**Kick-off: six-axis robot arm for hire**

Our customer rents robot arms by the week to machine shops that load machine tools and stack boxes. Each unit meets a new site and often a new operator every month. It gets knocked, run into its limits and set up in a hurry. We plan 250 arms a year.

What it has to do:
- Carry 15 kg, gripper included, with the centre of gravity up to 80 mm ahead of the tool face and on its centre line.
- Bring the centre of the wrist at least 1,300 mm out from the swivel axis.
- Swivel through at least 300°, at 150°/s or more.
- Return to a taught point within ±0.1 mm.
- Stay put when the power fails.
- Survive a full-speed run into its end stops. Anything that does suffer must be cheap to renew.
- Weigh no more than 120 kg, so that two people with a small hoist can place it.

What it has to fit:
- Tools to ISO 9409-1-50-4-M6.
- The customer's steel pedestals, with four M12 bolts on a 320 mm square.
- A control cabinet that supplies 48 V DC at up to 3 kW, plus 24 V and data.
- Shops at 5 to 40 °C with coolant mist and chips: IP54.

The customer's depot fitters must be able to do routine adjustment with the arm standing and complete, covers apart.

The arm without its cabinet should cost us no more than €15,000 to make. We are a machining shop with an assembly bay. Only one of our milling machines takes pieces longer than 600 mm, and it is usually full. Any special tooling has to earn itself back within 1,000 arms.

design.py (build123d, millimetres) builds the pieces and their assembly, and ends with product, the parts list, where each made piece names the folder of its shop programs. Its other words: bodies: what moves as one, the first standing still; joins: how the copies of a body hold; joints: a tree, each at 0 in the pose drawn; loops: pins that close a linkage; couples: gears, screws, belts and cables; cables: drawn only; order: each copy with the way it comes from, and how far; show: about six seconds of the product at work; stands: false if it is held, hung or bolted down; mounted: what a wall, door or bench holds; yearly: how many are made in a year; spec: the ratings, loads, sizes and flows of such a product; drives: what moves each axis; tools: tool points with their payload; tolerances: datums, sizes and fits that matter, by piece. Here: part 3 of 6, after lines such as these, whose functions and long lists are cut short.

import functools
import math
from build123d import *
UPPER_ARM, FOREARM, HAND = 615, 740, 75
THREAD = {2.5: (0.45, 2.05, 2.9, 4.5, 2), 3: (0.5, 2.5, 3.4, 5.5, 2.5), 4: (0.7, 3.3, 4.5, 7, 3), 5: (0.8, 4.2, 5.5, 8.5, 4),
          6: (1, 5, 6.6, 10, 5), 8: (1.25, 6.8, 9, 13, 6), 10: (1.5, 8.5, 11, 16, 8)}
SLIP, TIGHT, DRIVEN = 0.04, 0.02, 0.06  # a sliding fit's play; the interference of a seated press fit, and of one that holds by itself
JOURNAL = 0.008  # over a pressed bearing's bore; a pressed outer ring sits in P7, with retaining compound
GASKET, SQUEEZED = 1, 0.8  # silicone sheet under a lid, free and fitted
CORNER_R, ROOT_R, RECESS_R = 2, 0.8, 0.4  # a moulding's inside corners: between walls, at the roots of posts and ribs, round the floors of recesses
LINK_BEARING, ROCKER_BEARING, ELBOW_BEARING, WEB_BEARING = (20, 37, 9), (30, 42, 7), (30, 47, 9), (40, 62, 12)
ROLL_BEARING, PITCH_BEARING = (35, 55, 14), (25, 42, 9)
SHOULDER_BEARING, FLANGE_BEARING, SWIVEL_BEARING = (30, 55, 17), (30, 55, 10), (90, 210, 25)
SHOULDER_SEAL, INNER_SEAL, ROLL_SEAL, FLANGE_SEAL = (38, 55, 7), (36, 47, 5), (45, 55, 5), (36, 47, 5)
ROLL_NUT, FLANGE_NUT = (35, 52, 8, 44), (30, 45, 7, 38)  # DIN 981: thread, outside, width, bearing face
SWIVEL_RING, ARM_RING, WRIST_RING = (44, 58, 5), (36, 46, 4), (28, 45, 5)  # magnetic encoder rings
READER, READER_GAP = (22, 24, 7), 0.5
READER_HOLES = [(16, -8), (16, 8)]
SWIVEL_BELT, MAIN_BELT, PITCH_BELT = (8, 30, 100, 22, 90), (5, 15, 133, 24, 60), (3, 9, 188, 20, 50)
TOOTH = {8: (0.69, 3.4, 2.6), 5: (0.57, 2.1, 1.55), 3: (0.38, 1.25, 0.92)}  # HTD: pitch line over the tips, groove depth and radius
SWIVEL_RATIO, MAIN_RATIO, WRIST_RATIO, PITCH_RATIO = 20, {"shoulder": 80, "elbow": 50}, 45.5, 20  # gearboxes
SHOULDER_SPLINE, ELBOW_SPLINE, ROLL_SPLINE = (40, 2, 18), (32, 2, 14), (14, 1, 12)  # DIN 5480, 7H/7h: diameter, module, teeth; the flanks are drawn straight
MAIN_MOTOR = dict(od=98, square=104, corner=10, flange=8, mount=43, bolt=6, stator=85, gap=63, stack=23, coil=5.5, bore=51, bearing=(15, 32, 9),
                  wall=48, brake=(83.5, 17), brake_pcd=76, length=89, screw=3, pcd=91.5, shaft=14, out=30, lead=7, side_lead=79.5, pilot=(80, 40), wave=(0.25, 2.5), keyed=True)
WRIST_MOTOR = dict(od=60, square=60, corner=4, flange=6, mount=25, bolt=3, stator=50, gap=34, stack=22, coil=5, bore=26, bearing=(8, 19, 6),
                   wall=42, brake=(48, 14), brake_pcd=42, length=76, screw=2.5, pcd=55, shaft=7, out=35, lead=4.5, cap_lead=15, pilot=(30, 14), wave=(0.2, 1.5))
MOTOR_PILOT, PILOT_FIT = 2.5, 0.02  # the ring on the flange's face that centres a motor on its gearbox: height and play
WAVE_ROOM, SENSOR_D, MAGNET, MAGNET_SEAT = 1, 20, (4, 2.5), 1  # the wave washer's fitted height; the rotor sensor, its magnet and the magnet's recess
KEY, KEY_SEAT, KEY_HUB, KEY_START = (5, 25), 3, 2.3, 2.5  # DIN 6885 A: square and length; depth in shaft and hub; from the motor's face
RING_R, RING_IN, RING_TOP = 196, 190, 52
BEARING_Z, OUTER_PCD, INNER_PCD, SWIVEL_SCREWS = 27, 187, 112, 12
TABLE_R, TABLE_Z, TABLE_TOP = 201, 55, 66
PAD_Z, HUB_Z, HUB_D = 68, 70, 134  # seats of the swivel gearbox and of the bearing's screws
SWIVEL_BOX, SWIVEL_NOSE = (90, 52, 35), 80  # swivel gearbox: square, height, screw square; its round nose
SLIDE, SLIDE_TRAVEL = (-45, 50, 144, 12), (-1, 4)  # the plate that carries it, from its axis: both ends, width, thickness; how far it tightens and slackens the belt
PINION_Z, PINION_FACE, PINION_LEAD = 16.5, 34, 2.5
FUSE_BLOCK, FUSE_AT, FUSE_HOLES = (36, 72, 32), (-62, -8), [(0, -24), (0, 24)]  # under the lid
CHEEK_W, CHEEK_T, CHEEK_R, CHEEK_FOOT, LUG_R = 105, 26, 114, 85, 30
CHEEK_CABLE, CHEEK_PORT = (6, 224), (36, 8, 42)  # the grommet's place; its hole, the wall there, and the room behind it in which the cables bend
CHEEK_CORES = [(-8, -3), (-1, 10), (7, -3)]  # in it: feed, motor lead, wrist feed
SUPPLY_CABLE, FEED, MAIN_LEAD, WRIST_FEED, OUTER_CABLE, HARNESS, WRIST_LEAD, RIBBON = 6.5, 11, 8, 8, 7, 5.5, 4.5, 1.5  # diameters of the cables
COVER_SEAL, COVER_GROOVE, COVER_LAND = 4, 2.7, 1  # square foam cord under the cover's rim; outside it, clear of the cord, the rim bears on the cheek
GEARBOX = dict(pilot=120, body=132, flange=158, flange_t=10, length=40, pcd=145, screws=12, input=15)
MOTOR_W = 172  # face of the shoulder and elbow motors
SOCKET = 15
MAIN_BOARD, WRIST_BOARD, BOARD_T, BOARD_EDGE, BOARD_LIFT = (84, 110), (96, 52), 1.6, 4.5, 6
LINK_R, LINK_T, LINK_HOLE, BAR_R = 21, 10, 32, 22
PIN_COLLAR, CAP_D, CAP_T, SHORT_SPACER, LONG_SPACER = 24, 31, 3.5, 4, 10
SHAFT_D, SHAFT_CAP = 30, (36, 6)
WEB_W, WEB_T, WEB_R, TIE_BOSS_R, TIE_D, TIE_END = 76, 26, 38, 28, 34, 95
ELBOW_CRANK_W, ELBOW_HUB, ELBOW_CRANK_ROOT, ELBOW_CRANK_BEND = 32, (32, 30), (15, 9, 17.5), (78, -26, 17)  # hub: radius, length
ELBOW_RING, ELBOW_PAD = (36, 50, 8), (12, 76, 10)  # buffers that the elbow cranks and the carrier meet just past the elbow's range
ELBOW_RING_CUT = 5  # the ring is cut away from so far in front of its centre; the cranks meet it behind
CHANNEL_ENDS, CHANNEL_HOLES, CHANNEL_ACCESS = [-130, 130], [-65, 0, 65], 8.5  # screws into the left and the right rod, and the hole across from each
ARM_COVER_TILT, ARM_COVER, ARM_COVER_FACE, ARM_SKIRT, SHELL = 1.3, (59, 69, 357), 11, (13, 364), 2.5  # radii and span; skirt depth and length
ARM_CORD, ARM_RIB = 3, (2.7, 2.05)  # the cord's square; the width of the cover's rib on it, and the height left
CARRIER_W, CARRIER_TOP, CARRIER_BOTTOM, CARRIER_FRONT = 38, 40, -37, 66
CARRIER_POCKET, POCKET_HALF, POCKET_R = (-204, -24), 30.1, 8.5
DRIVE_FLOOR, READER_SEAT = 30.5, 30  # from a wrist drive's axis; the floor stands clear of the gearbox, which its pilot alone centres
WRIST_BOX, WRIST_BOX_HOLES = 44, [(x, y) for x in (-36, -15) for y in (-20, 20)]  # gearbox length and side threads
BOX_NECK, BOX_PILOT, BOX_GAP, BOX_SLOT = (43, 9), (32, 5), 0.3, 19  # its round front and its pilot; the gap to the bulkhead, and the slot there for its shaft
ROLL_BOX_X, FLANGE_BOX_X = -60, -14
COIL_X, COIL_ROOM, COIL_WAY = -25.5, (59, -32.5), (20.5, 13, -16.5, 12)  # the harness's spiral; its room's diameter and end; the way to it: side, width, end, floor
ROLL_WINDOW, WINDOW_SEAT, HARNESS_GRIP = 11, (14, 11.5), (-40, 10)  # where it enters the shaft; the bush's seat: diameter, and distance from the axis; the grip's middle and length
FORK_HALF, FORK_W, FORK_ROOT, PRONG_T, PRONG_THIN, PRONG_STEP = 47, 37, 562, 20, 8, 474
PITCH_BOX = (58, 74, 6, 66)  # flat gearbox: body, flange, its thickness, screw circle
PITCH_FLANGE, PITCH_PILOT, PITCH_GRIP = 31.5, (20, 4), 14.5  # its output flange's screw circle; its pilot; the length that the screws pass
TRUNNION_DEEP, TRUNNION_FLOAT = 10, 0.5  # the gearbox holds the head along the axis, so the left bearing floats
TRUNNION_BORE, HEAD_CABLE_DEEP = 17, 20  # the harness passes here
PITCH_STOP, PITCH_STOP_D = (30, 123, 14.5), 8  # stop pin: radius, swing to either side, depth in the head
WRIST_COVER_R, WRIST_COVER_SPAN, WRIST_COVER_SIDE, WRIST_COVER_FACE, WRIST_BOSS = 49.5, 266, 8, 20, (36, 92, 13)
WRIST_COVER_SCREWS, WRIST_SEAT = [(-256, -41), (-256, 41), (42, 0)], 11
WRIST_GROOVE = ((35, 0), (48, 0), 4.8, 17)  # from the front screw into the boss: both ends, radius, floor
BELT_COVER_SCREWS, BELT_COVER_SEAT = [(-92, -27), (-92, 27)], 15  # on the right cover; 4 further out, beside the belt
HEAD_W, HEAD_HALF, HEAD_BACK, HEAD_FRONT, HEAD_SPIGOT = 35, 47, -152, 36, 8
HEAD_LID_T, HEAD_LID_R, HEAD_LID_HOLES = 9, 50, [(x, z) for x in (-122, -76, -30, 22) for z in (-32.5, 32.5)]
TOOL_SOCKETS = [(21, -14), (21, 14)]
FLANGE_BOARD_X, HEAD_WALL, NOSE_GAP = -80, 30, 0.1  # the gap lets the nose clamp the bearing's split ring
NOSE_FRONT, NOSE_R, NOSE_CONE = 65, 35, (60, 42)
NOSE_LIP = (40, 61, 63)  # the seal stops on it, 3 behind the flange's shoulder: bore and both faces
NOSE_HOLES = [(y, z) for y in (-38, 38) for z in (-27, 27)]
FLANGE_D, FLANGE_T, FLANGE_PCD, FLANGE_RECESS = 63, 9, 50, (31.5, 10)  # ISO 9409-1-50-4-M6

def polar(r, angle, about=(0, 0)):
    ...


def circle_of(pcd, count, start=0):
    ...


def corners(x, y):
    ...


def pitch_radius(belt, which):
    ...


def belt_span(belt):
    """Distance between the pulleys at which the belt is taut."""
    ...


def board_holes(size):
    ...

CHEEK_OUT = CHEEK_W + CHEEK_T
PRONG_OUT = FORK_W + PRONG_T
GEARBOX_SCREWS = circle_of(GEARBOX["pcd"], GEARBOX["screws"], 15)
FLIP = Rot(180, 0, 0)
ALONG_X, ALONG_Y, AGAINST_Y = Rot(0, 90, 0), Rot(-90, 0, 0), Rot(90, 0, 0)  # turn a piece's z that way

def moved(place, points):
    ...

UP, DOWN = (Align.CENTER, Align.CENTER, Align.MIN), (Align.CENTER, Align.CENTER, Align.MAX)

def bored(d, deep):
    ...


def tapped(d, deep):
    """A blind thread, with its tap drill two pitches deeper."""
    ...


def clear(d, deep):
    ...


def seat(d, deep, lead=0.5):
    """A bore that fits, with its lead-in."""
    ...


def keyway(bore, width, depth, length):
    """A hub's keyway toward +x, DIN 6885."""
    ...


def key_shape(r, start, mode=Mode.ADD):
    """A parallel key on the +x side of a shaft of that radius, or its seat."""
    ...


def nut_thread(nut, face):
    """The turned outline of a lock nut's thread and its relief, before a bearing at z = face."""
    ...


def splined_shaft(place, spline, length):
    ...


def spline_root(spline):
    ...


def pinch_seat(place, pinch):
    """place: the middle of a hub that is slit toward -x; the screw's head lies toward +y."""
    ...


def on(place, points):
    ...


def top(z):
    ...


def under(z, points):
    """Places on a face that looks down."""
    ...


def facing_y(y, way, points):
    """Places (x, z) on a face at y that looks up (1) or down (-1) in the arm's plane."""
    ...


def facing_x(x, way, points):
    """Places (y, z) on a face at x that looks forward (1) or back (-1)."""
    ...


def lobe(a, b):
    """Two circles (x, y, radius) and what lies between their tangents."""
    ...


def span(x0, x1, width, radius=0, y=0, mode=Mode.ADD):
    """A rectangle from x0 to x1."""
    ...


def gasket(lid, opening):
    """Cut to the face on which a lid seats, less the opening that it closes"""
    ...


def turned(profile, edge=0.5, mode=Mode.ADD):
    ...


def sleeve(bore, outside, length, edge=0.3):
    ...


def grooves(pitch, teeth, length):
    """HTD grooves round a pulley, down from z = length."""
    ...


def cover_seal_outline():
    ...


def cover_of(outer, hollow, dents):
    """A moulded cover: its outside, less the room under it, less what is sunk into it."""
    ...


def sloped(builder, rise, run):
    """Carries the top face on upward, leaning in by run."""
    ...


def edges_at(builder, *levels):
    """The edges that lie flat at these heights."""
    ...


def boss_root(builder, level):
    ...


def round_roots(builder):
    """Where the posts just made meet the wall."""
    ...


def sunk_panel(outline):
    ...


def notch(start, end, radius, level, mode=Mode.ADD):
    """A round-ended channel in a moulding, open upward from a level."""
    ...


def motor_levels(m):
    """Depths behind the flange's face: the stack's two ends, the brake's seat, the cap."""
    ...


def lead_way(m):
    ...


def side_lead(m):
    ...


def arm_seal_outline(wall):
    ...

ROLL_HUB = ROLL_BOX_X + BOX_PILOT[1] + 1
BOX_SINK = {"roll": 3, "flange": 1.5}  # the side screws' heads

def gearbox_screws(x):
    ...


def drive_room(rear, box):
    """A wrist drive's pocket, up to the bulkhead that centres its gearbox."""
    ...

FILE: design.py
def wrist_cover_body(wall):
    skirt, (radius, length, height) = PRONG_T - PRONG_THIN - 0.3, WRIST_BOSS
    side, face = WRIST_COVER_SIDE - wall * 0.4, WRIST_COVER_FACE - wall
    with BuildPart() as body:
        with BuildSketch(Plane.XY.offset(-skirt)):
            lobe((-WRIST_COVER_SPAN, 0, WRIST_COVER_R + 0.6 - wall), (0, 0, WRIST_COVER_R + 0.6 - wall))
        extrude(amount=skirt + side, taper=3)
        sloped(body, face - side, 9 - wall * 0.45)
        if wall:
            fillet(edges_at(body, side, face), CORNER_R)
        with BuildSketch(Plane.XY.offset(face)) as boss:
            Circle(radius + 1 - wall * 0.6)
            span(wall * 0.6 - length, 0, 2 * (radius + 1 - wall * 0.6))
            fillet(boss.vertices().group_by(Axis.X)[0], 24 - wall * 0.6)
        extrude(amount=height, taper=35)
        fillet(boss_root(body, face), CORNER_R + wall / 2)
        if wall:
            fillet(edges_at(body, face + height), CORNER_R)
    return body.part


@functools.cache
def wrist_cover_solids(right):
    skirt, cups = PRONG_T - PRONG_THIN - 0.3, [(WRIST_COVER_SCREWS, WRIST_SEAT), *[(BELT_COVER_SCREWS, BELT_COVER_SEAT)] * right]
    with BuildPart() as hollow:
        add(wrist_cover_body(SHELL))
        notch(*WRIST_GROOVE[:2], WRIST_GROOVE[2] + 2.2, WRIST_GROOVE[3] - SHELL, Mode.SUBTRACT)
        round_roots(hollow)
        for screws, level in cups:
            with on(top(level - SHELL), screws):
                Cone(6.1, 6.5, 20, align=UP, mode=Mode.SUBTRACT)
            round_roots(hollow)
            with on(top(0), screws):
                Cone(4, 4.3, level, align=UP, mode=Mode.SUBTRACT)
            round_roots(hollow)
        with BuildSketch(Plane.XY.offset(-skirt)):  # the skirt closes the prong's step only
            span(-WRIST_COVER_SPAN - 1.5, 70, 130)
        extrude(amount=skirt, taper=3)
    with BuildPart() as dents:
        notch(*WRIST_GROOVE)
        fillet(edges_at(dents, WRIST_GROOVE[3]), RECESS_R)
        for screws, level in cups:
            with on(top(level), screws):
                Cone(4.1, 4.7, 24, align=UP)
            fillet(edges_at(dents, level), RECESS_R)
            with on(top(level), screws):
                Cone(2.25, 2.45, level, align=DOWN)
        with BuildSketch(Plane.XY.offset(WRIST_COVER_FACE)) as panel:  # sunk panel
            with Locations((-WRIST_COVER_SPAN, 0)):
                Circle(33)
            span(-WRIST_COVER_SPAN, -WRIST_BOSS[1] - 8, 66)
            fillet(panel.vertices().group_by(Axis.X)[-1], 14)
        add(sunk_panel(panel.sketch))
    return wrist_cover_body(0), hollow.part, dents.part


def make_right_wrist_cover():
    return cover_of(*wrist_cover_solids(True))


def make_left_wrist_cover():
    return cover_of(*wrist_cover_solids(False))


def make_trunnion():
    end, d = PRONG_OUT - HEAD_W + TRUNNION_DEEP + TRUNNION_FLOAT, PITCH_BEARING[0]
    with BuildPart() as trunnion:
        turned([(TRUNNION_BORE, 0), (d - 1 + DRIVEN, 0), (d - 1 + DRIVEN, TRUNNION_DEEP), (d, TRUNNION_DEEP), (d, end), (WRIST_RING[0] - SLIP, end), (WRIST_RING[0] - SLIP, end + 6), (TRUNNION_BORE, end + 6)], 0.4)
    return trunnion.part


# ======== Head
FLANGE_HUB, FLANGE_RING_X, FLANGE_SHAFT = 10, 21, 34  # the hub's end, the encoder ring, the end of the gearbox's shaft
PITCH_SCREWS, PITCH_DOWEL = circle_of(PITCH_FLANGE, 3), polar(PITCH_FLANGE / 2, 60)
FLANGE_READER = Pos(FLANGE_RING_X + 6, -READER_SEAT, 0) * ALONG_Y * Rot(0, 0, 180)


def make_head():
    with BuildPart() as head:
        with BuildSketch() as outline:
            span(HEAD_BACK, HEAD_FRONT, 2 * HEAD_HALF)
            chamfer(outline.vertices().group_by(Axis.X)[0].sort_by(Axis.Y)[0], 12)
        extrude(amount=HEAD_W, both=True)
        with facing_x(HEAD_FRONT, 1, [(0, 0)]):
            Cylinder((FLANGE_BEARING[1] - SLIP) / 2, HEAD_SPIGOT, align=UP)
        with facing_x(HEAD_FRONT + HEAD_SPIGOT, 1, [(0, 0)]):
            bored(48, HEAD_SPIGOT + 16)
            bored(BOX_PILOT[0], HEAD_FRONT + HEAD_SPIGOT - FLANGE_BOX_X)
        with BuildSketch(Plane.XZ.offset(DRIVE_FLOOR)):  # room for the flange drive, open above
            drive_room(HEAD_BACK + 3, FLANGE_BOX_X)
        extrude(amount=-80, mode=Mode.SUBTRACT)
        with BuildSketch(Plane.XZ.offset(READER_SEAT)):
            span(FLANGE_BOX_X + BOX_PILOT[1], HEAD_WALL, BOX_PILOT[0] + 1, POCKET_R)
        extrude(amount=-80, mode=Mode.SUBTRACT)
        with Locations((FLANGE_BOX_X, 0, 0)):
            Box(2 * POCKET_R, 50, BOX_SLOT, align=(Align.CENTER, Align.MIN, Align.CENTER), mode=Mode.SUBTRACT)
        with BuildSketch(Plane.XZ.offset(-30)):  # room for the board's plugs
            span(FLANGE_BOX_X - 20, 17, 50, POCKET_R)
        extrude(amount=-20, mode=Mode.SUBTRACT)
        with BuildSketch(Plane.XZ.offset(9)):  # the cable comes up here from the trunnion
            span(FLANGE_BOX_X + BOX_PILOT[1], 17, 30, POCKET_R, y=-10)
        extrude(amount=-60, mode=Mode.SUBTRACT)
        with Locations(top(HEAD_W)):  # takes the pitch gearbox's flange
            seat(PITCH_PILOT[0], PITCH_PILOT[1] + 1)
            with Locations(*PITCH_SCREWS):
                tapped(6, 12.5)
            with Locations(PITCH_DOWEL):
                bored(6, 7.5)
        with under(-HEAD_W, [(0, 0)]):
            seat(PITCH_BEARING[0] - 1, TRUNNION_DEEP + 1)
            bored(TRUNNION_BORE, HEAD_CABLE_DEEP)
        with under(-HEAD_W, [(0, -PITCH_STOP[0])]):
            bored(PITCH_STOP_D, PITCH_STOP[2])
        for side in (top(HEAD_W), top(-HEAD_W) * FLIP):
            with on(side, gearbox_screws(FLANGE_BOX_X)):
                clear(5, HEAD_W - POCKET_HALF)
                bored(10.5, BOX_SINK["flange"])
        with facing_x(HEAD_FRONT, 1, NOSE_HOLES):
            tapped(5, 12)
        with facing_y(HEAD_HALF, 1, HEAD_LID_HOLES):
            tapped(2.5, 7.5)
        with on(FLANGE_READER, READER_HOLES):
            tapped(3, 8)
    return head.part


def make_head_lid():
    with BuildPart() as lid:
        with BuildSketch() as outline:
            span(HEAD_BACK + 2, 60, 2 * HEAD_W)
            with BuildSketch(mode=Mode.INTERSECT):
                span(HEAD_BACK, 0, 2 * HEAD_W)
                Circle(HEAD_LID_R)
        extrude(amount=HEAD_LID_T)
        chamfer(lid.edges().group_by(Axis.Z)[-1].filter_by(GeomType.CIRCLE), 6)
        with BuildSketch():  # room for the driver board's pins and the sockets' leads
            span(FLANGE_BOARD_X - 38, FLANGE_BOARD_X + 38, 55, 4.5)
            span(FLANGE_BOARD_X - 50, 0, 33, 4.5)
            span(FLANGE_BOARD_X + 52, HEAD_WALL, 50, 4.5)
        extrude(amount=HEAD_LID_T - 5, mode=Mode.SUBTRACT)
        with under(0, moved(Pos(FLANGE_BOARD_X, 0), board_holes(WRIST_BOARD))):
            tapped(3, 5.5)
        with on(top(HEAD_LID_T), HEAD_LID_HOLES):
            clear(2.5, HEAD_LID_T)
            bored(6.5, 4)
        with on(top(HEAD_LID_T), TOOL_SOCKETS):
            bored(8, HEAD_LID_T)
    return lid.part


def make_head_gasket():
    with BuildSketch() as opening:
        span(HEAD_BACK + 6, FLANGE_BOX_X, 2 * POCKET_HALF - 2, 4)
        span(FLANGE_BOARD_X, 31, 52, 4)
    return gasket(make_head_lid(), opening.sketch)

NOSE_PROFILE = [(FLANGE_BEARING[1], HEAD_FRONT + NOSE_GAP), (2 * NOSE_CONE[0], HEAD_FRONT + NOSE_GAP), (2 * NOSE_CONE[0], NOSE_CONE[1]), (2 * NOSE_R, NOSE_FRONT), (FLANGE_SEAL[1], NOSE_FRONT),
                (FLANGE_SEAL[1], NOSE_LIP[2]), (NOSE_LIP[0], NOSE_LIP[2]), NOSE_LIP[:2], (FLANGE_SEAL[1], NOSE_LIP[1]),
                (FLANGE_SEAL[1], HEAD_FRONT + HEAD_SPIGOT + FLANGE_BEARING[2]), (FLANGE_BEARING[1], HEAD_FRONT + HEAD_SPIGOT + FLANGE_BEARING[2])]
NOSE_SEAT = 46


def make_nose():
    with BuildPart() as nose:
        turned(NOSE_PROFILE, 0.4)
        Box(2 * HEAD_W, 2 * HEAD_HALF, 2 * NOSE_FRONT, mode=Mode.INTERSECT)
        with on(top(NOSE_FRONT), [(z, y) for y, z in NOSE_HOLES]):
            clear(5, NOSE_FRONT)
            bored(10, NOSE_FRONT - NOSE_SEAT)
    return nose.part


def make_tool_flange():
    recess, deep = FLANGE_RECESS
    bearing, journal = HEAD_FRONT + HEAD_SPIGOT, FLANGE_BEARING[0] + JOURNAL
    thread = nut_thread(FLANGE_NUT, bearing)
    with BuildPart() as flange:
        turned([(14, FLANGE_HUB), (WRIST_RING[0] - SLIP, FLANGE_HUB), (WRIST_RING[0] - SLIP, thread[0][1]), *thread, (journal, thread[-1][1]), (journal, bearing + FLANGE_BEARING[2]),
                (FLANGE_SEAL[0], bearing + FLANGE_BEARING[2]), (FLANGE_SEAL[0], HAND - FLANGE_T - 2), (FLANGE_SEAL[1] - 3, HAND - FLANGE_T - 2), (FLANGE_SEAL[1] - 3, HAND - FLANGE_T),
                (FLANGE_D, HAND - FLANGE_T), (FLANGE_D, HAND), (recess, HAND), (recess, HAND - deep), (14, HAND - deep)])
        with Locations(top(HAND - deep)):
            keyway(14, 5, 2.3, HAND)
        with on(top(HAND), circle_of(FLANGE_PCD, 4, 45)):
            bored(6, FLANGE_T)
        with on(top(HAND), [(0, FLANGE_PCD / 2)]):
            bored(6, FLANGE_T - 2)
        with on(top(HAND), [(0, -FLANGE_PCD / 2)]):
            bored(5, FLANGE_T - 2)
    return flange.part


# ======== Bought parts
def socket(across, deep):
    with BuildSketch(mode=Mode.PRIVATE) as key:
        RegularPolygon(across / 2, 6, major_radius=False)
    add(extrude(key.sketch, -deep, mode=Mode.PRIVATE), mode=Mode.SUBTRACT)


def make_screw(kind, d, length):
    pitch, _, _, head, key = THREAD[d]
    shank = [(0, -length), (d - 1.2 * pitch, -length), (d, 0.6 * pitch - length)]
    rise, key, crown = {"ISO4762": (d, key, [(d, 0), (head, 0), (head, 0.9 * d), (head - 0.2 * d, d)]),
                        "ISO10642": (0, 0.62 * d, [(d, -0.62 * d), (2.24 * d, 0)]),
                        "ISO7380": (0.55 * d, 0.62 * d, [(d, 0), (1.9 * d, 0), (1.9 * d, 0.1 * d), (1.55 * d, 0.38 * d), (d, 0.55 * d)]),
                        "ISO4026": (0, 0.5 * d, [(d, 0)])}[kind]
    with BuildPart() as screw:
        turned([*shank, *crown, (0, rise)], 0)
        with Locations(top(rise)):
            socket(key, 0.42 * d)
    return screw.part


def make_dowel(d, length):
    with BuildPart() as dowel:
        turned([(0, 0), (d, 0), (d, length), (0, length)], 0.1 * d)
    return dowel.part


def make_key():
    with BuildPart() as key:
        key_shape(KEY_SEAT, 0)
    return key.part


def make_lock_nut(size):
    d, outside, width, face = size
    with BuildPart() as nut:
        turned([(d, 0), (face, 0), (outside, 2), (outside, width), (d, width)], 0.4)
        with PolarLocations(outside / 2, 4):
            Box(4, 5, width, align=UP, mode=Mode.SUBTRACT)
    return nut.part


def make_wave_washer(m):
    outside, t = m["bearing"][1] - 0.4, m["wave"][0]
    waves = [((outside + 0.2) * k / 4, (WAVE_ROOM + 0.2 - t) * (k % 2) - 0.1) for k in range(-2, 3)]
    with BuildPart() as washer:
        with BuildSketch(Plane.XZ):
            Polygon(*waves, *[(x, z + t) for x, z in waves[::-1]], align=None)
        extrude(amount=outside, both=True)
        Cylinder(outside / 2, 4 * WAVE_ROOM, mode=Mode.INTERSECT)
        Cylinder(outside / 2 - 2.2, 4 * WAVE_ROOM, mode=Mode.SUBTRACT)
    return washer.part


def make_stud():
    with BuildPart() as stud:
        turned([(0, 0), (4, 0), (4, 24.5), (3.1, 25), (0, 25)], 0)
    return stud.part


def make_nut():
    with BuildPart() as nut:
        with BuildSketch():
            RegularPolygon(3.5, 6, major_radius=False)
            Circle(2, mode=Mode.SUBTRACT)
        extrude(amount=5)
    return nut.part


def make_board_spacer():
    return sleeve(3.2, 6, BOARD_LIFT, 0)


def make_washer(size):
    return sleeve(*size, 0)


def make_shim(size):
    return sleeve(size[0] + 0.1, *size[1:], 0)


def make_ring(size, outer):
    """One ring of a ball bearing."""
    bore, outside, width = size
    edge, track = (outside, bore + 0.32 * (outside - bore) + 0.4) if outer else (bore, bore + 0.32 * (outside - bore))
    balls, middle = 0.35 * (outside - bore), width / 2
    with BuildPart() as ring:
        turned([(edge, 0), (track, 0), (track, 0.55 * middle), (track + balls, 0.8 * middle), (track + balls, 1.2 * middle), (track, 1.45 * middle), (track, width), (edge, width)], 0.2)
    return ring.part


def make_taper_ring(size, cup, outer):
    """cup: its width, and its track's two diameters."""
    (bore, outside, width), (length, small, large) = size, cup
    track = lambda z: small + (large - small) * z / length - 0.12
    with BuildPart() as ring:
        turned([(small, 0), (outside, 0), (outside, length), (large, length)] if outer else
               [(bore, 0), (bore + 7, 0), (bore + 7, 2), (track(2), 2), (track(length + 0.5), length + 0.5), (large - 7.5, length + 1), (large - 7.5, width), (bore, width)], 0.6)
    return ring.part


SHOULDER_CUP, ROLL_CUP = (13, 44.2, 51.6), (11.5, 47.5, 52)


def make_crossed_ring(size, pitch, roller, outer):
    bore, outside, width = size
    middle, half = width / 2, 0.7 * roller
    edge, track = (outside, pitch + 0.5) if outer else (bore, pitch - 0.5)
    with BuildPart() as ring:
        turned([(edge, 0), (track, 0), (track, middle - half), (track + 2 * half, middle), (track, middle + half), (track, width), (edge, width)], 0.3)
    return ring.part


def make_swivel_ring(outer):
    width = SWIVEL_BEARING[2]
    with BuildPart() as ring:
        add(make_crossed_ring(SWIVEL_BEARING, 147.5, 10, outer))
        if outer:
            with on(top(width), circle_of(OUTER_PCD, SWIVEL_SCREWS, 15)):
                clear(8, width)
                bored(14, 8.6)
        else:
            with on(top(width), circle_of(INNER_PCD, SWIVEL_SCREWS)):
                bored(8, width)
    return ring.part


def make_seal(size):
    shaft, outside, width = size
    middle = (shaft + outside) / 2
    with BuildPart() as seal:
        turned([(outside, 0), (outside, width), (middle + 1.5, width), (middle + 1.5, 0.3 * width), (middle - 0.5, 0.3 * width), (middle - 0.5, 0.95 * width),
                (shaft + 2, 0.95 * width), (shaft, 0.7 * width), (shaft + 2, 0.3 * width), (shaft + 2, 0)], 0)
    return seal.part


def make_table_seal():
    lip = TABLE_Z - RING_TOP + 0.6
    with BuildPart() as seal:
        turned([(2 * RING_IN + 2, 0), (2 * RING_R - 2, 0), (2 * RING_R - 2, 1), (2 * RING_R - 6, 1.2), (2 * RING_R - 1, lip), (2 * RING_R - 3, lip), (2 * RING_IN + 2, 1)], 0)
    return seal.part


def make_buffer(size):
    with BuildPart() as pad:
        Box(*size, align=UP)
    return pad.part


def make_elbow_buffer():
    """Open in front, so that a new one snaps on from behind with the arm complete"""
    with BuildPart() as ring:
        add(sleeve(*ELBOW_RING))
        split(bisect_by=Plane.YZ.offset(ELBOW_RING_CUT), keep=Keep.BOTTOM)
    return ring.part


def make_blanking_plug():
    with BuildPart() as plug:
        turned([(0, 1), (CHANNEL_ACCESS + 3, 1), (CHANNEL_ACCESS + 3, 0), (CHANNEL_ACCESS, 0), (CHANNEL_ACCESS, -13), (CHANNEL_ACCESS - 3, -14.5), (0, -14.5)], 0.3)
    return plug.part


def make_fuse_block():
    with BuildPart() as block:
        Box(*FUSE_BLOCK, align=DOWN)
        fillet(block.edges().filter_by(Axis.Z), 3)
        with on(top(0), FUSE_HOLES):
            bored(4, 10)
    return block.part


def make_grommet(hole, wall, *cables, lip=3):
    """Slit, so that it goes round a cable that has its plugs. cables: the diameter and places of each size."""
    with BuildPart() as grommet:
        turned([(0, 2), (hole + 5, 2), (hole + 5, 0), (hole, 0), *([(hole, -wall), (hole + lip, -wall)] if lip else []), (hole + lip, -wall - 2), (0, -wall - 2)], 0.6)
        for d, *places in cables:
            with on(top(2), places or [(0, 0)]):
                bored(d, wall + 4)
    return grommet.part


def make_cheek_grommet(right):
    cores = CHEEK_CORES if right else [(x, -y) for x, y in CHEEK_CORES[:2]]
    return make_grommet(*CHEEK_PORT[:2], *zip((FEED, MAIN_LEAD, WRIST_FEED), cores))


def make_window_bush():
    """Grips the harness, and leads it out over a rounded mouth."""
    with BuildPart() as bush:
        turned([(HARNESS, -4), (ROLL_WINDOW, -4), (ROLL_WINDOW, 0), (WINDOW_SEAT[0] - 0.5, 0), (WINDOW_SEAT[0] - 0.5, 2.5), (HARNESS, 2.5)], 0)
        fillet(bush.edges().group_by(Axis.Z)[-1].sort_by(SortBy.LENGTH)[0], 3)
    return bush.part


def make_harness_grip():
    with BuildPart() as grip:
        Box(HARNESS_GRIP[1], CARRIER_TOP - READER_SEAT, COIL_WAY[1])
        Cylinder(HARNESS / 2, HARNESS_GRIP[1], rotation=(0, 90, 0), mode=Mode.SUBTRACT)
    return grip.part


def make_cover_seal():
    with BuildPart() as seal:
        extrude(cover_seal_outline(), COVER_SEAL)
    return seal.part


def make_motor_collar():
    return sleeve(MAIN_MOTOR["od"], MAIN_MOTOR["od"] + 8, 10, 0)


def make_arm_seal():
    with BuildPart() as seal:
        extrude(arm_seal_outline(ARM_CORD), ARM_CORD)
    return seal.part


def make_encoder_ring(size):
    return sleeve(*size, 0.2)


def make_reader(flat):
    """Its window lies in its end; the flat type's lies in its broad face, for a ring that it stands beside."""
    length, width, height = READER
    with BuildPart() as reader:
        with BuildSketch():
            span(0, length, width, 1.5)
        extrude(amount=height)
        with on(top(height), READER_HOLES):
            clear(3, height)
            bored(5.8, 3)
        with Locations(Pos(height / 2, 0, height) if flat else Pos(0, 0, height / 2) * ALONG_X):
            Box(4, 10, 0.4, mode=Mode.SUBTRACT)
    return reader.part


# ---- Frameless motors, brakes and their sensors
SLOT_D = 4.5


def coil_slots(m):
    return circle_of((m["stator"] + m["gap"]) / 2 - 1.7, 12)


def make_stator(m):
    with BuildPart() as stack:
        turned([(m["gap"], 0), (m["stator"], 0), (m["stator"], m["stack"]), (m["gap"], m["stack"])], 0)
        with on(top(m["stack"]), coil_slots(m)):
            bored(SLOT_D, m["stack"])
    return stack.part


def make_windings(m):
    inner, outer = m["gap"] + 1, m["stator"] - 4.4
    with BuildPart() as windings:
        with on(top(0), coil_slots(m)):
            Cylinder(SLOT_D / 2, m["stack"], align=UP)
        for low in (-m["coil"], m["stack"]):
            turned([(inner, low), (outer, low), (outer, low + m["coil"]), (inner, low + m["coil"])], 0.6)
    return windings.part


def make_rotor(m):
    return sleeve(m["bore"], m["gap"] - 1.2, m["stack"])


def flatted_bore(d, deep):
    """Takes a motor's shaft with its flat."""
    with BuildSketch(mode=Mode.PRIVATE) as section:
        Circle(d / 2 + 0.01)
        span(d / 2 - 0.99, d, d, mode=Mode.SUBTRACT)
    add(extrude(section.sketch, -deep, mode=Mode.PRIVATE), mode=Mode.SUBTRACT)


def brake_disc(m):
    """The friction disc's diameter, and its hub's."""
    return 2 * lead_way(m)[0] - m["lead"] - 2.5, m["shaft"] + 6


def make_brake(m):
    outside, height = m["brake"]
    disc, hub = brake_disc(m)
    with BuildPart() as brake:
        turned([(hub + 1, 0), (outside, 0), (outside, height), (hub + 1, height), (hub + 1, 5.1), (disc + 1, 5.1), (disc + 1, 1.9), (hub + 1, 1.9)], 0.3)
        with on(top(height), circle_of(m["brake_pcd"], 3, 60)):
            clear(m["screw"], height)
        with on(top(height), [lead_way(m)]):
            bored(m["lead"] + 0.5, height)
    return brake.part


def make_brake_disc(m):
    disc, hub = brake_disc(m)
    with BuildPart() as part:
        turned([(0, 1), (hub, 1), (hub, 2), (disc, 2), (disc, 5), (hub, 5), (hub, 12), (0, 12)], 0)
        with Locations(top(12)):
            flatted_bore(m["shaft"], 12)
    return part.part


def make_sensor_magnet():
    return make_dowel(*MAGNET)


def make_rotor_sensor():
    with BuildPart() as sensor:
        turned([(0, 0), (SENSOR_D, 0), (SENSOR_D, 4), (10, 4), (10, 6), (0, 6)], 0.3)
    return sensor.part


def make_boot(hole, wall, height):
    with BuildPart() as boot:
        Box(hole + 7, hole + 4, height, align=UP)
        fillet(boot.edges().filter_by(Axis.Z), 3)
        Cylinder(hole / 2, wall, align=DOWN)
    return boot.part


# ---- Planetary gearboxes, the input toward +z, their teeth not drawn
MAIN_GEARS = dict(ring=106, sun=24, floor=-16, deck=10, roof=28, out=45, inlet=GEARBOX["input"])
SWIVEL_GEARS = dict(ring=70, sun=18, floor=4, deck=10, roof=21, out=25, inlet=24)
WRIST_GEARS = dict(ring=36, sun=12, floor=2, deck=8, roof=30, out=18, inlet=12)
PITCH_GEARS = dict(ring=48, sun=10, floor=3, deck=8, roof=17, out=45, inlet=8)
PULLEY_LEVEL = {"main": MOTOR_W + 1, "pitch": PRONG_OUT + 9}  # the main pulleys' hubs; the pitch belt's middle


def gear_room(g):
    with Locations(top(g["roof"])):
        bored(g["ring"], g["roof"] - g["floor"])
    with Locations(top(g["floor"])):
        bored(g["out"] + 0.1, 40)
    with under(g["roof"], [(0, 0)]):
        bored(g["inlet"] + 0.1, 40)


def planet_carrier(g, shaft, key=None):
    """shaft: (diameter, z) of each step's end; key: width, diameter of its seat, both its ends."""
    floor, outline = g["floor"] + 0.1, []
    for (d, end), start in zip(shaft, [floor, *[z for _, z in shaft]]):
        outline += [(d, start), (d, end)]
    turned([(0, g["deck"]), (g["ring"] - 0.4, g["deck"]), (g["ring"] - 0.4, floor), *outline, (0, shaft[-1][1])], 0.4)
    with on(top(g["deck"]), circle_of((g["ring"] + g["sun"]) / 2, 3)):
        Cylinder((g["ring"] - g["sun"]) / 4 - 0.2, g["roof"] - g["deck"] - 0.5, align=UP)
    if key:
        width, d, z0, z1 = key
        with BuildSketch(Plane.YZ) as section:
            with Locations((0, (z0 + z1) / 2)):
                SlotOverall(z0 - z1, width, rotation=90)
        extrude(section.sketch, d / 2 + (3 if width > 6 else 2))


def sun_shaft(g, end):
    turned([(0, g["deck"] + 1.5), (g["sun"], g["deck"] + 1.5), *([(g["sun"], g["roof"] - 0.1), (g["inlet"], g["roof"] - 0.1)] if g["sun"] > g["inlet"] else
                                                                 [(g["sun"], g["roof"]), (g["inlet"], g["roof"])] if g["sun"] < g["inlet"] else []), (g["inlet"], end), (0, end)], 0.3)


def make_main_gearbox():
    g = GEARBOX
    with BuildPart() as case:
        turned([(0, -CHEEK_T), (g["pilot"] - SLIP, -CHEEK_T), (g["pilot"] - SLIP, 0), (g["flange"], 0), (g["flange"], g["flange_t"]), (g["body"], g["flange_t"]), (g["body"], g["length"]), (0, g["length"])], 1)
        gear_room(MAIN_GEARS)
        with on(top(g["flange_t"]), GEARBOX_SCREWS):
            clear(6, g["flange_t"])
    return case.part


def make_shoulder_output():
    web, crank = WEB_W - CHEEK_OUT, ELBOW_CRANK_W - CHEEK_OUT
    with BuildPart() as output:
        planet_carrier(MAIN_GEARS, [(45, web + WEB_T), (spline_root(SHOULDER_SPLINE), web), (33.5, crank + LINK_T), (ROCKER_BEARING[0], crank + 1)])
        splined_shaft(top(web + WEB_T), SHOULDER_SPLINE, WEB_T - 0.5)
    return output.part


def make_elbow_output():
    web, crank = WEB_W - CHEEK_OUT, ELBOW_CRANK_W - CHEEK_OUT
    length = ELBOW_HUB[1]
    with BuildPart() as output:
        planet_carrier(MAIN_GEARS, [(45, web + WEB_T), (WEB_BEARING[0] + JOURNAL, crank + length), (spline_root(ELBOW_SPLINE), crank)])
        splined_shaft(top(crank + length), ELBOW_SPLINE, length - 0.5)
    return output.part


def flatted_input(g, end, flat):
    with BuildPart() as part:
        sun_shaft(g, end)
        with Locations((g["inlet"] / 2 - 1, 0, flat)):
            Box(2, g["inlet"], end, align=(Align.MIN, Align.CENTER, Align.MIN), mode=Mode.SUBTRACT)
    return part.part


def hollow_input(g, face, m):
    with BuildPart() as part:
        sun_shaft(g, face - 2.5)
        with Locations(top(face)):
            if "keyed" in m:
                bored(m["shaft"], m["out"])
                keyway(m["shaft"], KEY[0], KEY_HUB, m["out"])
            else:
                flatted_bore(m["shaft"], m["out"])
    return part.part


def make_main_input():
    face = MOTOR_W - CHEEK_OUT
    with BuildPart() as part:
        sun_shaft(MAIN_GEARS, face + MAIN_MOTOR["out"] - 1)
        key_shape(GEARBOX["input"] / 2, face + KEY_START)
    return part.part


def make_swivel_gearbox():
    side, height, square = SWIVEL_BOX
    with BuildPart() as case:
        with BuildSketch(Plane.XY.offset(SLIDE[3])):
            RectangleRounded(side, side, 10)
        extrude(amount=height - SLIDE[3])
        with BuildSketch(Plane.XY.offset(height)):
            RectangleRounded(MAIN_MOTOR["square"], MAIN_MOTOR["square"], MAIN_MOTOR["corner"])
        extrude(amount=-12)
        turned([(0, 0.5), (SWIVEL_NOSE - PILOT_FIT, 0.5), (SWIVEL_NOSE - PILOT_FIT, height / 2), (0, height / 2)])
        gear_room(SWIVEL_GEARS)
        with Locations(top(height)):
            seat(MAIN_MOTOR["pilot"][0], MOTOR_PILOT + 0.5)
        with under(SLIDE[3], corners(square, square)):
            bored(6, 16)
        with on(top(height), corners(MAIN_MOTOR["mount"], MAIN_MOTOR["mount"])):
            bored(6, 13)
    return case.part


def make_swivel_output():
    foot = PINION_Z + 4.3 - PAD_Z
    with BuildPart() as output:
        planet_carrier(SWIVEL_GEARS, [(25, PINION_Z + PINION_FACE + 1.5 - PAD_Z), (20, foot)], (6, 20, foot + 29, foot + 2))
        with under(foot, [(0, 0)]):
            bored(5, 14)
    return output.part


def make_swivel_input():
    return hollow_input(SWIVEL_GEARS, SWIVEL_BOX[1], MAIN_MOTOR)


WRIST_BOX_SIDES = [Pos(way * 30, y, -x) * Rot(0, 90 * way, 0) for way in (1, -1) for x, y in WRIST_BOX_HOLES]


def make_wrist_gearbox():
    with BuildPart() as case:
        with BuildSketch(Plane.XY.offset(BOX_NECK[1])):
            RectangleRounded(WRIST_MOTOR["square"], WRIST_MOTOR["square"], 1.5)
        extrude(amount=WRIST_BOX - BOX_NECK[1])
        turned([(0, -BOX_PILOT[1]), (BOX_PILOT[0] - 0.02, -BOX_PILOT[1]), (BOX_PILOT[0] - 0.02, 0), (BOX_NECK[0], 0), (BOX_NECK[0], BOX_NECK[1] + 1), (0, BOX_NECK[1] + 1)])
        gear_room(WRIST_GEARS)
        with Locations(top(WRIST_BOX)):
            seat(WRIST_MOTOR["pilot"][0], MOTOR_PILOT + 0.5)
        with on(top(WRIST_BOX), corners(WRIST_MOTOR["mount"], WRIST_MOTOR["mount"])):
            bored(3, 8)
        with Locations(*WRIST_BOX_SIDES):
            bored(5, 10)
    return case.part


def make_roll_output():
    hub = ROLL_BOX_X - ROLL_HUB
    with BuildPart() as output:
        planet_carrier(WRIST_GEARS, [(18, hub + 0.5), (spline_root(ROLL_SPLINE), hub - 16)])
        splined_shaft(top(hub + 0.5), ROLL_SPLINE, 16)
    return output.part


FLANGE_SHAFT_END = FLANGE_BOX_X - FLANGE_SHAFT


def make_flange_output():
    with BuildPart() as output:
        planet_carrier(WRIST_GEARS, [(18, FLANGE_BOX_X - FLANGE_HUB), (14 - 0.02, FLANGE_SHAFT_END)], (5, 14, FLANGE_SHAFT_END + 23, FLANGE_SHAFT_END + 1))
        with under(FLANGE_SHAFT_END, [(0, 0)]):
            bored(5, 14)
    return output.part


def make_wrist_input():
    return hollow_input(WRIST_GEARS, WRIST_BOX, WRIST_MOTOR)


def make_pitch_gearbox():
    body, flange, t, pcd = PITCH_BOX
    with BuildPart() as case:
        turned([(0, 0), (body - SLIP, 0), (body - SLIP, PRONG_T - t), (flange, PRONG_T - t), (flange, PRONG_T), (0, PRONG_T)], 0.5)
        gear_room(PITCH_GEARS)
        with Locations(top(PRONG_T)):
            bored(PITCH_GEARS["out"] + 0.1, PRONG_T)
        with on(top(PRONG_T), circle_of(pcd, 6, 30)):
            clear(3, t)
            bored(6, 2)
    return case.part


def make_pitch_output():
    """A carrier of two plates, with a bearing each; the screws pass through its three posts."""
    g, face = PITCH_GEARS, HEAD_W - FORK_W
    roof, rim = g["roof"], g["ring"] - 0.4
    with BuildPart() as output:
        planet_carrier(g, [(g["out"], face), (PITCH_PILOT[0] - PILOT_FIT, face - PITCH_PILOT[1])])
        turned([(g["sun"] + 1, roof - 1), (rim, roof - 1), (rim, roof - 0.1), (g["out"], roof - 0.1), (g["out"], PRONG_T), (g["inlet"] + 0.1, PRONG_T), (g["inlet"] + 0.1, roof), (g["sun"] + 1, roof)], 0)
        with on(top(PRONG_T), PITCH_SCREWS):
            clear(6, PRONG_T - face)
            bored(10.5, PRONG_T - face - PITCH_GRIP)
        with under(face, [PITCH_DOWEL]):
            bored(6, 6)
    return output.part


def make_pitch_input():
    return flatted_input(PITCH_GEARS, PULLEY_LEVEL["pitch"] + 12 - FORK_W, PRONG_T + 2)


# ---- Belts and pulleys
PULLEY = {5: (8, 1.5, 17, 5), 3: (6, 1, 10, 3)}  # hub, flange, face, set screw


def make_pulley(belt, which, bore):
    hub, rim, face, screw = PULLEY[belt[0]]
    tips, length = 2 * (pitch_radius(belt, which) - TOOTH[belt[0]][0]), hub + 2 * rim + face
    with BuildPart() as pulley:
        with Locations(top(hub + rim)):
            Cylinder(tips / 2, face, align=UP)
        grooves(belt[0], belt[3 + which], length)
        with Locations(top(hub), top(length - rim)):
            Cylinder(tips / 2 + 1 + rim, rim, align=UP)
        Cylinder(bore / 2 + 1.5 * screw, hub, align=UP)
        with facing_x(bore / 2 + 1.5 * screw, 1, [(0, hub / 2)]):
            bored(screw, 2 * screw)
        with Locations(top(length)):
            if belt is PITCH_BELT:
                flatted_bore(bore, length)
            else:
                bored(bore, length)
                keyway(bore, KEY[0], KEY_HUB, length)
    return pulley.part


def make_swivel_pinion():
    """Flanged on top only, and pointed, so that it goes straight down into the slack belt."""
    tips, length = 2 * (pitch_radius(SWIVEL_BELT, 0) - TOOTH[8][0]), PINION_FACE + 1.5
    with BuildPart() as pinion:
        turned([(0, 0), (tips - 2 * PINION_LEAD, 0), (tips, PINION_LEAD), (tips, PINION_FACE), (0, PINION_FACE)], 0)
        grooves(SWIVEL_BELT[0], SWIVEL_BELT[3], PINION_FACE)
        with Locations(top(length)):
            Cylinder(tips / 2 + 2.5, length - PINION_FACE, align=DOWN)
            bored(20, length)
            keyway(20, 6, 2.8, length)
        Cylinder(CAP_D / 2 + 0.5, 4, align=UP, mode=Mode.SUBTRACT)
    return pinion.part


def make_belt(belt):
    """The small pulley turns about the origin, the large one on +x."""
    pitch, width, teeth = belt[:3]
    over, deep, r = TOOTH[pitch]
    r1, r2, far = pitch_radius(belt, 0), pitch_radius(belt, 1), belt_span(belt)
    wrap = math.pi / 2 + math.asin((r2 - r1) / far)
    run = far * math.sin(wrap)

    def point(s, out):
        """So far along the belt from the large pulley's far side, and so far outside the pitch line."""
        s = (s + pitch * teeth / 2) % (pitch * teeth) - pitch * teeth / 2
        straight = min(max(abs(s) - r2 * wrap, 0), run)
        turn = min(abs(s) / r2, wrap) + max(abs(s) - r2 * wrap - run, 0) / r1
        x, y = polar(r2 + out, math.degrees(turn), (far, 0)) if straight < run else polar(r1 + out, math.degrees(turn))
        straight *= straight < run
        return x - straight * math.sin(wrap), math.copysign(y + straight * math.cos(wrap), s)

    half = [(0.3 * r, 0.92 * deep), (0.75 * r, 0.58 * deep), (0.85 * r, -0.04)]
    tooth = [(-u, h) for u, h in half[::-1]] + half
    with BuildPart() as part:
        with BuildSketch():
            lobe((0, 0, r1 + 2 * over), (far, 0, r2 + 2 * over))
            Polygon(*[point(k * pitch + u, -over - h) for k in range(teeth) for u, h in tooth], align=None, mode=Mode.SUBTRACT)
        extrude(amount=width / 2, both=True)
    return part.part


# ---- Connectors
def make_panel_socket(thread, tail, across, height):
    with BuildPart() as part:
        turned([(0, -tail), (thread, -tail), (thread, height), (thread - 2, height), (thread - 2, height - 2), (0, height - 2)], 0.4)
        with BuildSketch():
            RegularPolygon(across / 2, 6, major_radius=False)
        extrude(amount=3)
    return part.part


PLUG_SEAT, PLUG_LENGTH, PLUG_ELBOW = 4, 44, (23, 30)  # on the socket; straight plug; angled plug's bend and arm


def make_plug(angled):
    nut, body = SOCKET + 3, SOCKET + 1
    with BuildPart() as plug:
        turned([(SOCKET, 0), (nut, 0), (nut, 11), (body - 1, 11), (body - 1, 12), (body, 12), *([(body, PLUG_ELBOW[0] + 8), (0, PLUG_ELBOW[0] + 8)] if angled else
               [(body, 28), (11, 31), (9.5, PLUG_LENGTH), (0, PLUG_LENGTH)]), (0, 8.2), (SOCKET, 8.2)], 0.6)
        if angled:
            with Locations(Pos(0, 0, PLUG_ELBOW[0]) * ALONG_X):
                Cylinder(7, 17, align=UP)
                Cone(6, 4.7, PLUG_ELBOW[1], align=UP)
    return plug.part


# ======== Where each copy sits, in the order in which it is fitted
PLACES, BODIES, JOINS, SCREWS = {}, {"base": []}, [], {}
SCREW_NAMES = {"ISO4762": "Cap screw", "ISO10642": "Countersunk screw", "ISO7380": "Button screw", "ISO4026": "Set screw"}
CAP, SUNK, BUTTON, GRUB = SCREW_NAMES
RIGHT, LEFT = SIDES = 1, -1
OUTWARD, INWARD = (0, 0, 1), (0, 0, -1)


def spot(place, point=(0, 0, 0)):
    return [round(v, 4) for v in (place * Pos(*point)).position]


def heading(place, way=OUTWARD):
    return [round(v, 7) for v in ((place * Pos(*way)).position - place.position).normalized()]


def stride(place, move):
    return [v * Vector(move).length for v in heading(place, move)]


def out(place, w, side, point=(0, 0)):
    """A place to one side of the arm's plane, its z pointing away from that plane."""
    return place * Pos(*point, side * w) * (Pos() if side == RIGHT else FLIP)


def both(place, w, points=((0, 0),)):
    return [out(place, w, side, p) for side in SIDES for p in points]


def at(place, points):
    return [place * Pos(*p) for p in points]


def new_copy(body, name, place):
    PLACES.setdefault(name, []).append(place)
    BODIES.setdefault(body, []).append(f"{name}-{len(PLACES[name])}")
    return BODIES[body][-1]


class Bench:
    """A sub-assembly. A piece comes in along its own z, unless way says otherwise."""

    def __init__(self, name):
        self.name, self.steps = name, []

    def step(self, copies, way, travel):
        self.steps.append({"put": copies, "from": way, "travel": travel} if self.steps else {"put": copies})

    def put(self, body, name, *places, way=OUTWARD, travel=60, press=None, glue=None):
        ways = {}
        for place in places:
            copy = new_copy(body, name, place)
            ways.setdefault(tuple(heading(place, way)), []).append(copy)
            JOINS.extend([copy, other, how] for other, how in ((press, "press"), (glue, "glue")) if other)
        for direction, copies in ways.items():
            self.step(copies, list(direction), travel)
        return copy

    def unit(self, *parts, way=OUTWARD, travel=60):
        """A bought unit: (body, name, place) of each of its parts."""
        copies = [new_copy(*part) for part in parts]
        self.step(copies, heading(parts[0][2], way), travel)
        return copies

    def bearing(self, name, place, outer, inner, housing=None, shaft=None, way=OUTWARD, travel=60):
        rings = self.unit((outer, f"{name} outer ring", place), (inner, f"{name} inner ring", place), way=way, travel=travel)
        JOINS.extend([ring, seat, "press"] for ring, seat in zip(rings, (housing, shaft)) if seat)
        return rings

    def screws(self, body, kind, d, length, *places, then=(), locked=False):
        """then: the way on out, where they aren't in the open once they are unscrewed."""
        name = f"{SCREW_NAMES[kind]} M{d}x{length}" + ", thread lock" * locked
        SCREWS[name] = (kind, d, length)
        if then:
            self.steps.append({"put": [new_copy(body, name, place) for place in places], "path": [stride(places[0], (0, 0, length + 5)), *then]})
        else:
            self.put(body, name, *places, travel=length + 5)

    def take(self, other, place, way=OUTWARD, travel=200, path=None):
        self.steps.append({"group": other.name, "steps": other.steps})
        moves = {"path": [stride(place, move) for move in path]} if path else {"from": heading(place, way), "travel": travel}
        self.steps.append({"put": [f"@{other.name}"], **(moves if len(self.steps) > 1 else {})})

    def pin_caps(self, body, *places):
        self.put(body, "Pin cap", *places, travel=20)
        self.screws(body, SUNK, 5, 16, *[p * top(CAP_T) for p in places], locked=True)

    def shaft_caps(self, body, *places, name="Shaft cap"):
        cap = self.put(body, name, *places, travel=20)
        self.screws(body, SUNK, 8, 20, *[p * top(SHAFT_CAP[1]) for p in places], locked=True)
        return cap

    def pinch(self, body, hub, shaft, place, pinch, then=()):
        self.screws(body, CAP, *pinch[:2], pinch_seat(place, pinch), then=then, locked=True)
        JOINS.append([hub, shaft, "clamp"])

    def reader(self, body, place, travel=60, name="Encoder reader"):
        self.put(body, name, place, travel=travel)
        self.screws(body, CAP, 3, 10, *at(place * top(READER[2] - 3), READER_HOLES))

    def board(self, body, name, size, place, screw, lift=BOARD_LIFT, sealed=False):
        """sealed: its threads go right through to the outside, and thread lock closes them."""
        if lift:
            self.put(body, "Board spacer", *at(place, board_holes(size)), travel=20)
        self.put(body, name, place * top(lift), travel=30)
        self.screws(body, CAP, 3, screw, *at(place * top(lift + BOARD_T), board_holes(size)), locked=sealed)

    def pulley(self, body, name, belt, shaft, place, way=OUTWARD):
        hub, _, _, screw = PULLEY[belt[0]]
        tip = shaft / 2 + (-1 if belt is PITCH_BELT else KEY[0] - KEY_SEAT)  # on the flat, or on the key
        pulley = self.put(body, name, place, way=way, travel=40)
        self.screws(body, GRUB, screw, 5, place * Pos(tip + 5, 0, hub / 2) * ALONG_X, locked=True)
        return pulley

    def belt(self, body, name, place):
        # An endless belt goes on together with its flanged pulleys, and is then tensioned in the motor's slots
        self.steps.append({"put": [new_copy(body, name, place)], "in_place": "wound"})
        return BODIES[body][-1]

    def gasket(self, body, name, place):
        """Returns the place of the lid on it."""
        self.put(body, name, place, travel=20)
        return place * top(SQUEEZED)

    def connector(self, body, place):
        self.put(body, "Arm socket", place, travel=20)


JOINTS, COUPLES, MOTORS = [], [], {}


def hinge(name, carrier, body, place, way=OUTWARD, **more):
    JOINTS.append({"name": name, "type": "hinge", "on": carrier, "moves": body, "at": spot(place), "axis": heading(place, way), **more})


def motor(axis, body, place, main, turn=0, phase=0):
    """A servo motor with brake and rotor sensor; turn clocks its housing, phase its shaft."""
    m, size = (MAIN_MOTOR, "Main") if main else (WRIST_MOTOR, "Wrist")
    bench, spindle, lid, rotor = Bench(f"{axis} motor"), Bench(f"{axis} rotor"), Bench(f"{axis} motor cap"), f"{axis} rotor"
    _, stack_end, brake, cap = motor_levels(m)
    case, axle, width, d = place * Rot(0, 0, turn), place * Rot(0, 0, phase), m["bearing"][2], m["screw"]
    housing = bench.put(body, f"{size} motor housing", case)
    stator, _ = bench.unit((body, f"{size} stator", case * top(-stack_end)), (body, f"{size} windings", case * top(-stack_end)))
    JOINS.append([stator, housing, "glue"])
    shaft = spindle.put(rotor, f"{size} motor shaft", axle)
    magnets = spindle.put(rotor, f"{size} rotor", axle * top(-stack_end), travel=90, glue=shaft)
    spindle.bearing(f"{size} motor bearing", axle * top(-2 - width), body, rotor, shaft=shaft)
    spindle.bearing(f"{size} motor bearing", axle * top(WAVE_ROOM - m["wall"] - width), body, rotor, shaft=shaft, way=INWARD)
    bench.put(body, f"{size} wave washer", case * top(-m["wall"] - width), travel=70)
    bench.take(spindle, place, travel=100)
    bench.put(body, f"{size} motor flange", place)
    bench.screws(body, CAP, d, 12 if main else 10, *at(place * top(-d - 0.3), circle_of(m["pcd"], 4, 22.5)))
    if main:
        bench.put(rotor, "Motor key", axle * Pos(m["shaft"] / 2 - KEY_SEAT, 0, KEY_START), way=(1, 0, 0), travel=15, press=shaft)
    holder = "Elbow" if axis == "elbow" else size  # the elbow's brake is weaker, to spare its link bearing
    bench.unit((body, f"{holder} brake", case * top(-brake) * FLIP), (rotor, f"{holder} brake disc", axle * top(-brake) * FLIP))
    bench.screws(body, CAP, d, 25 if main else 20, *at(case * top(-brake - m["brake"][1]) * FLIP, circle_of(m["brake_pcd"], 3, 60)))
    bench.put(rotor, "Sensor magnet", axle * top(-brake - m["brake"][1]) * FLIP, travel=20, glue=shaft)
    plate = lid.put(body, f"{size} motor cap", case * top(-cap) * FLIP)
    lid.put(body, "Rotor sensor", case * top(-cap), travel=10, glue=plate)
    if axis == "flange":
        lid.put(body, "Lead boot", case * top(-m["length"]) * FLIP * Pos(m["cap_lead"], 0), travel=10, press=plate)
    bench.take(lid, place, INWARD, 20)
    bench.screws(body, CAP, d, 10, *at(case * top(-m["length"]) * FLIP, circle_of(m["pcd"], 3, 60)))
    if axis in MAIN_RATIO:
        bench.put(body, "Motor collar", case * top(CHEEK_W + 2 - MOTOR_W), way=INWARD, travel=40, glue=housing)
    if main:
        bench.put(body, "Motor grommet", case * side_lead(m), travel=15, press=housing)
    hinge(rotor, body, rotor, place)
    MOTORS[axis] = {"by": [stator, magnets], "case": case}
    return bench


def motor_feet(m, place):
    return at(place * top(-m["flange"]) * FLIP, corners(m["mount"], m["mount"]))


def geared(follows, drive, ratio, gear_input, gear_output):
    COUPLES.append({"follows": follows, "drive": drive, "ratio": ratio, "between": [gear_input, gear_output], "unit": True})


def belted(follows, drive, small, large, belt):
    COUPLES.append({"follows": follows, "drive": drive, "between": [small, large], "belt": belt})
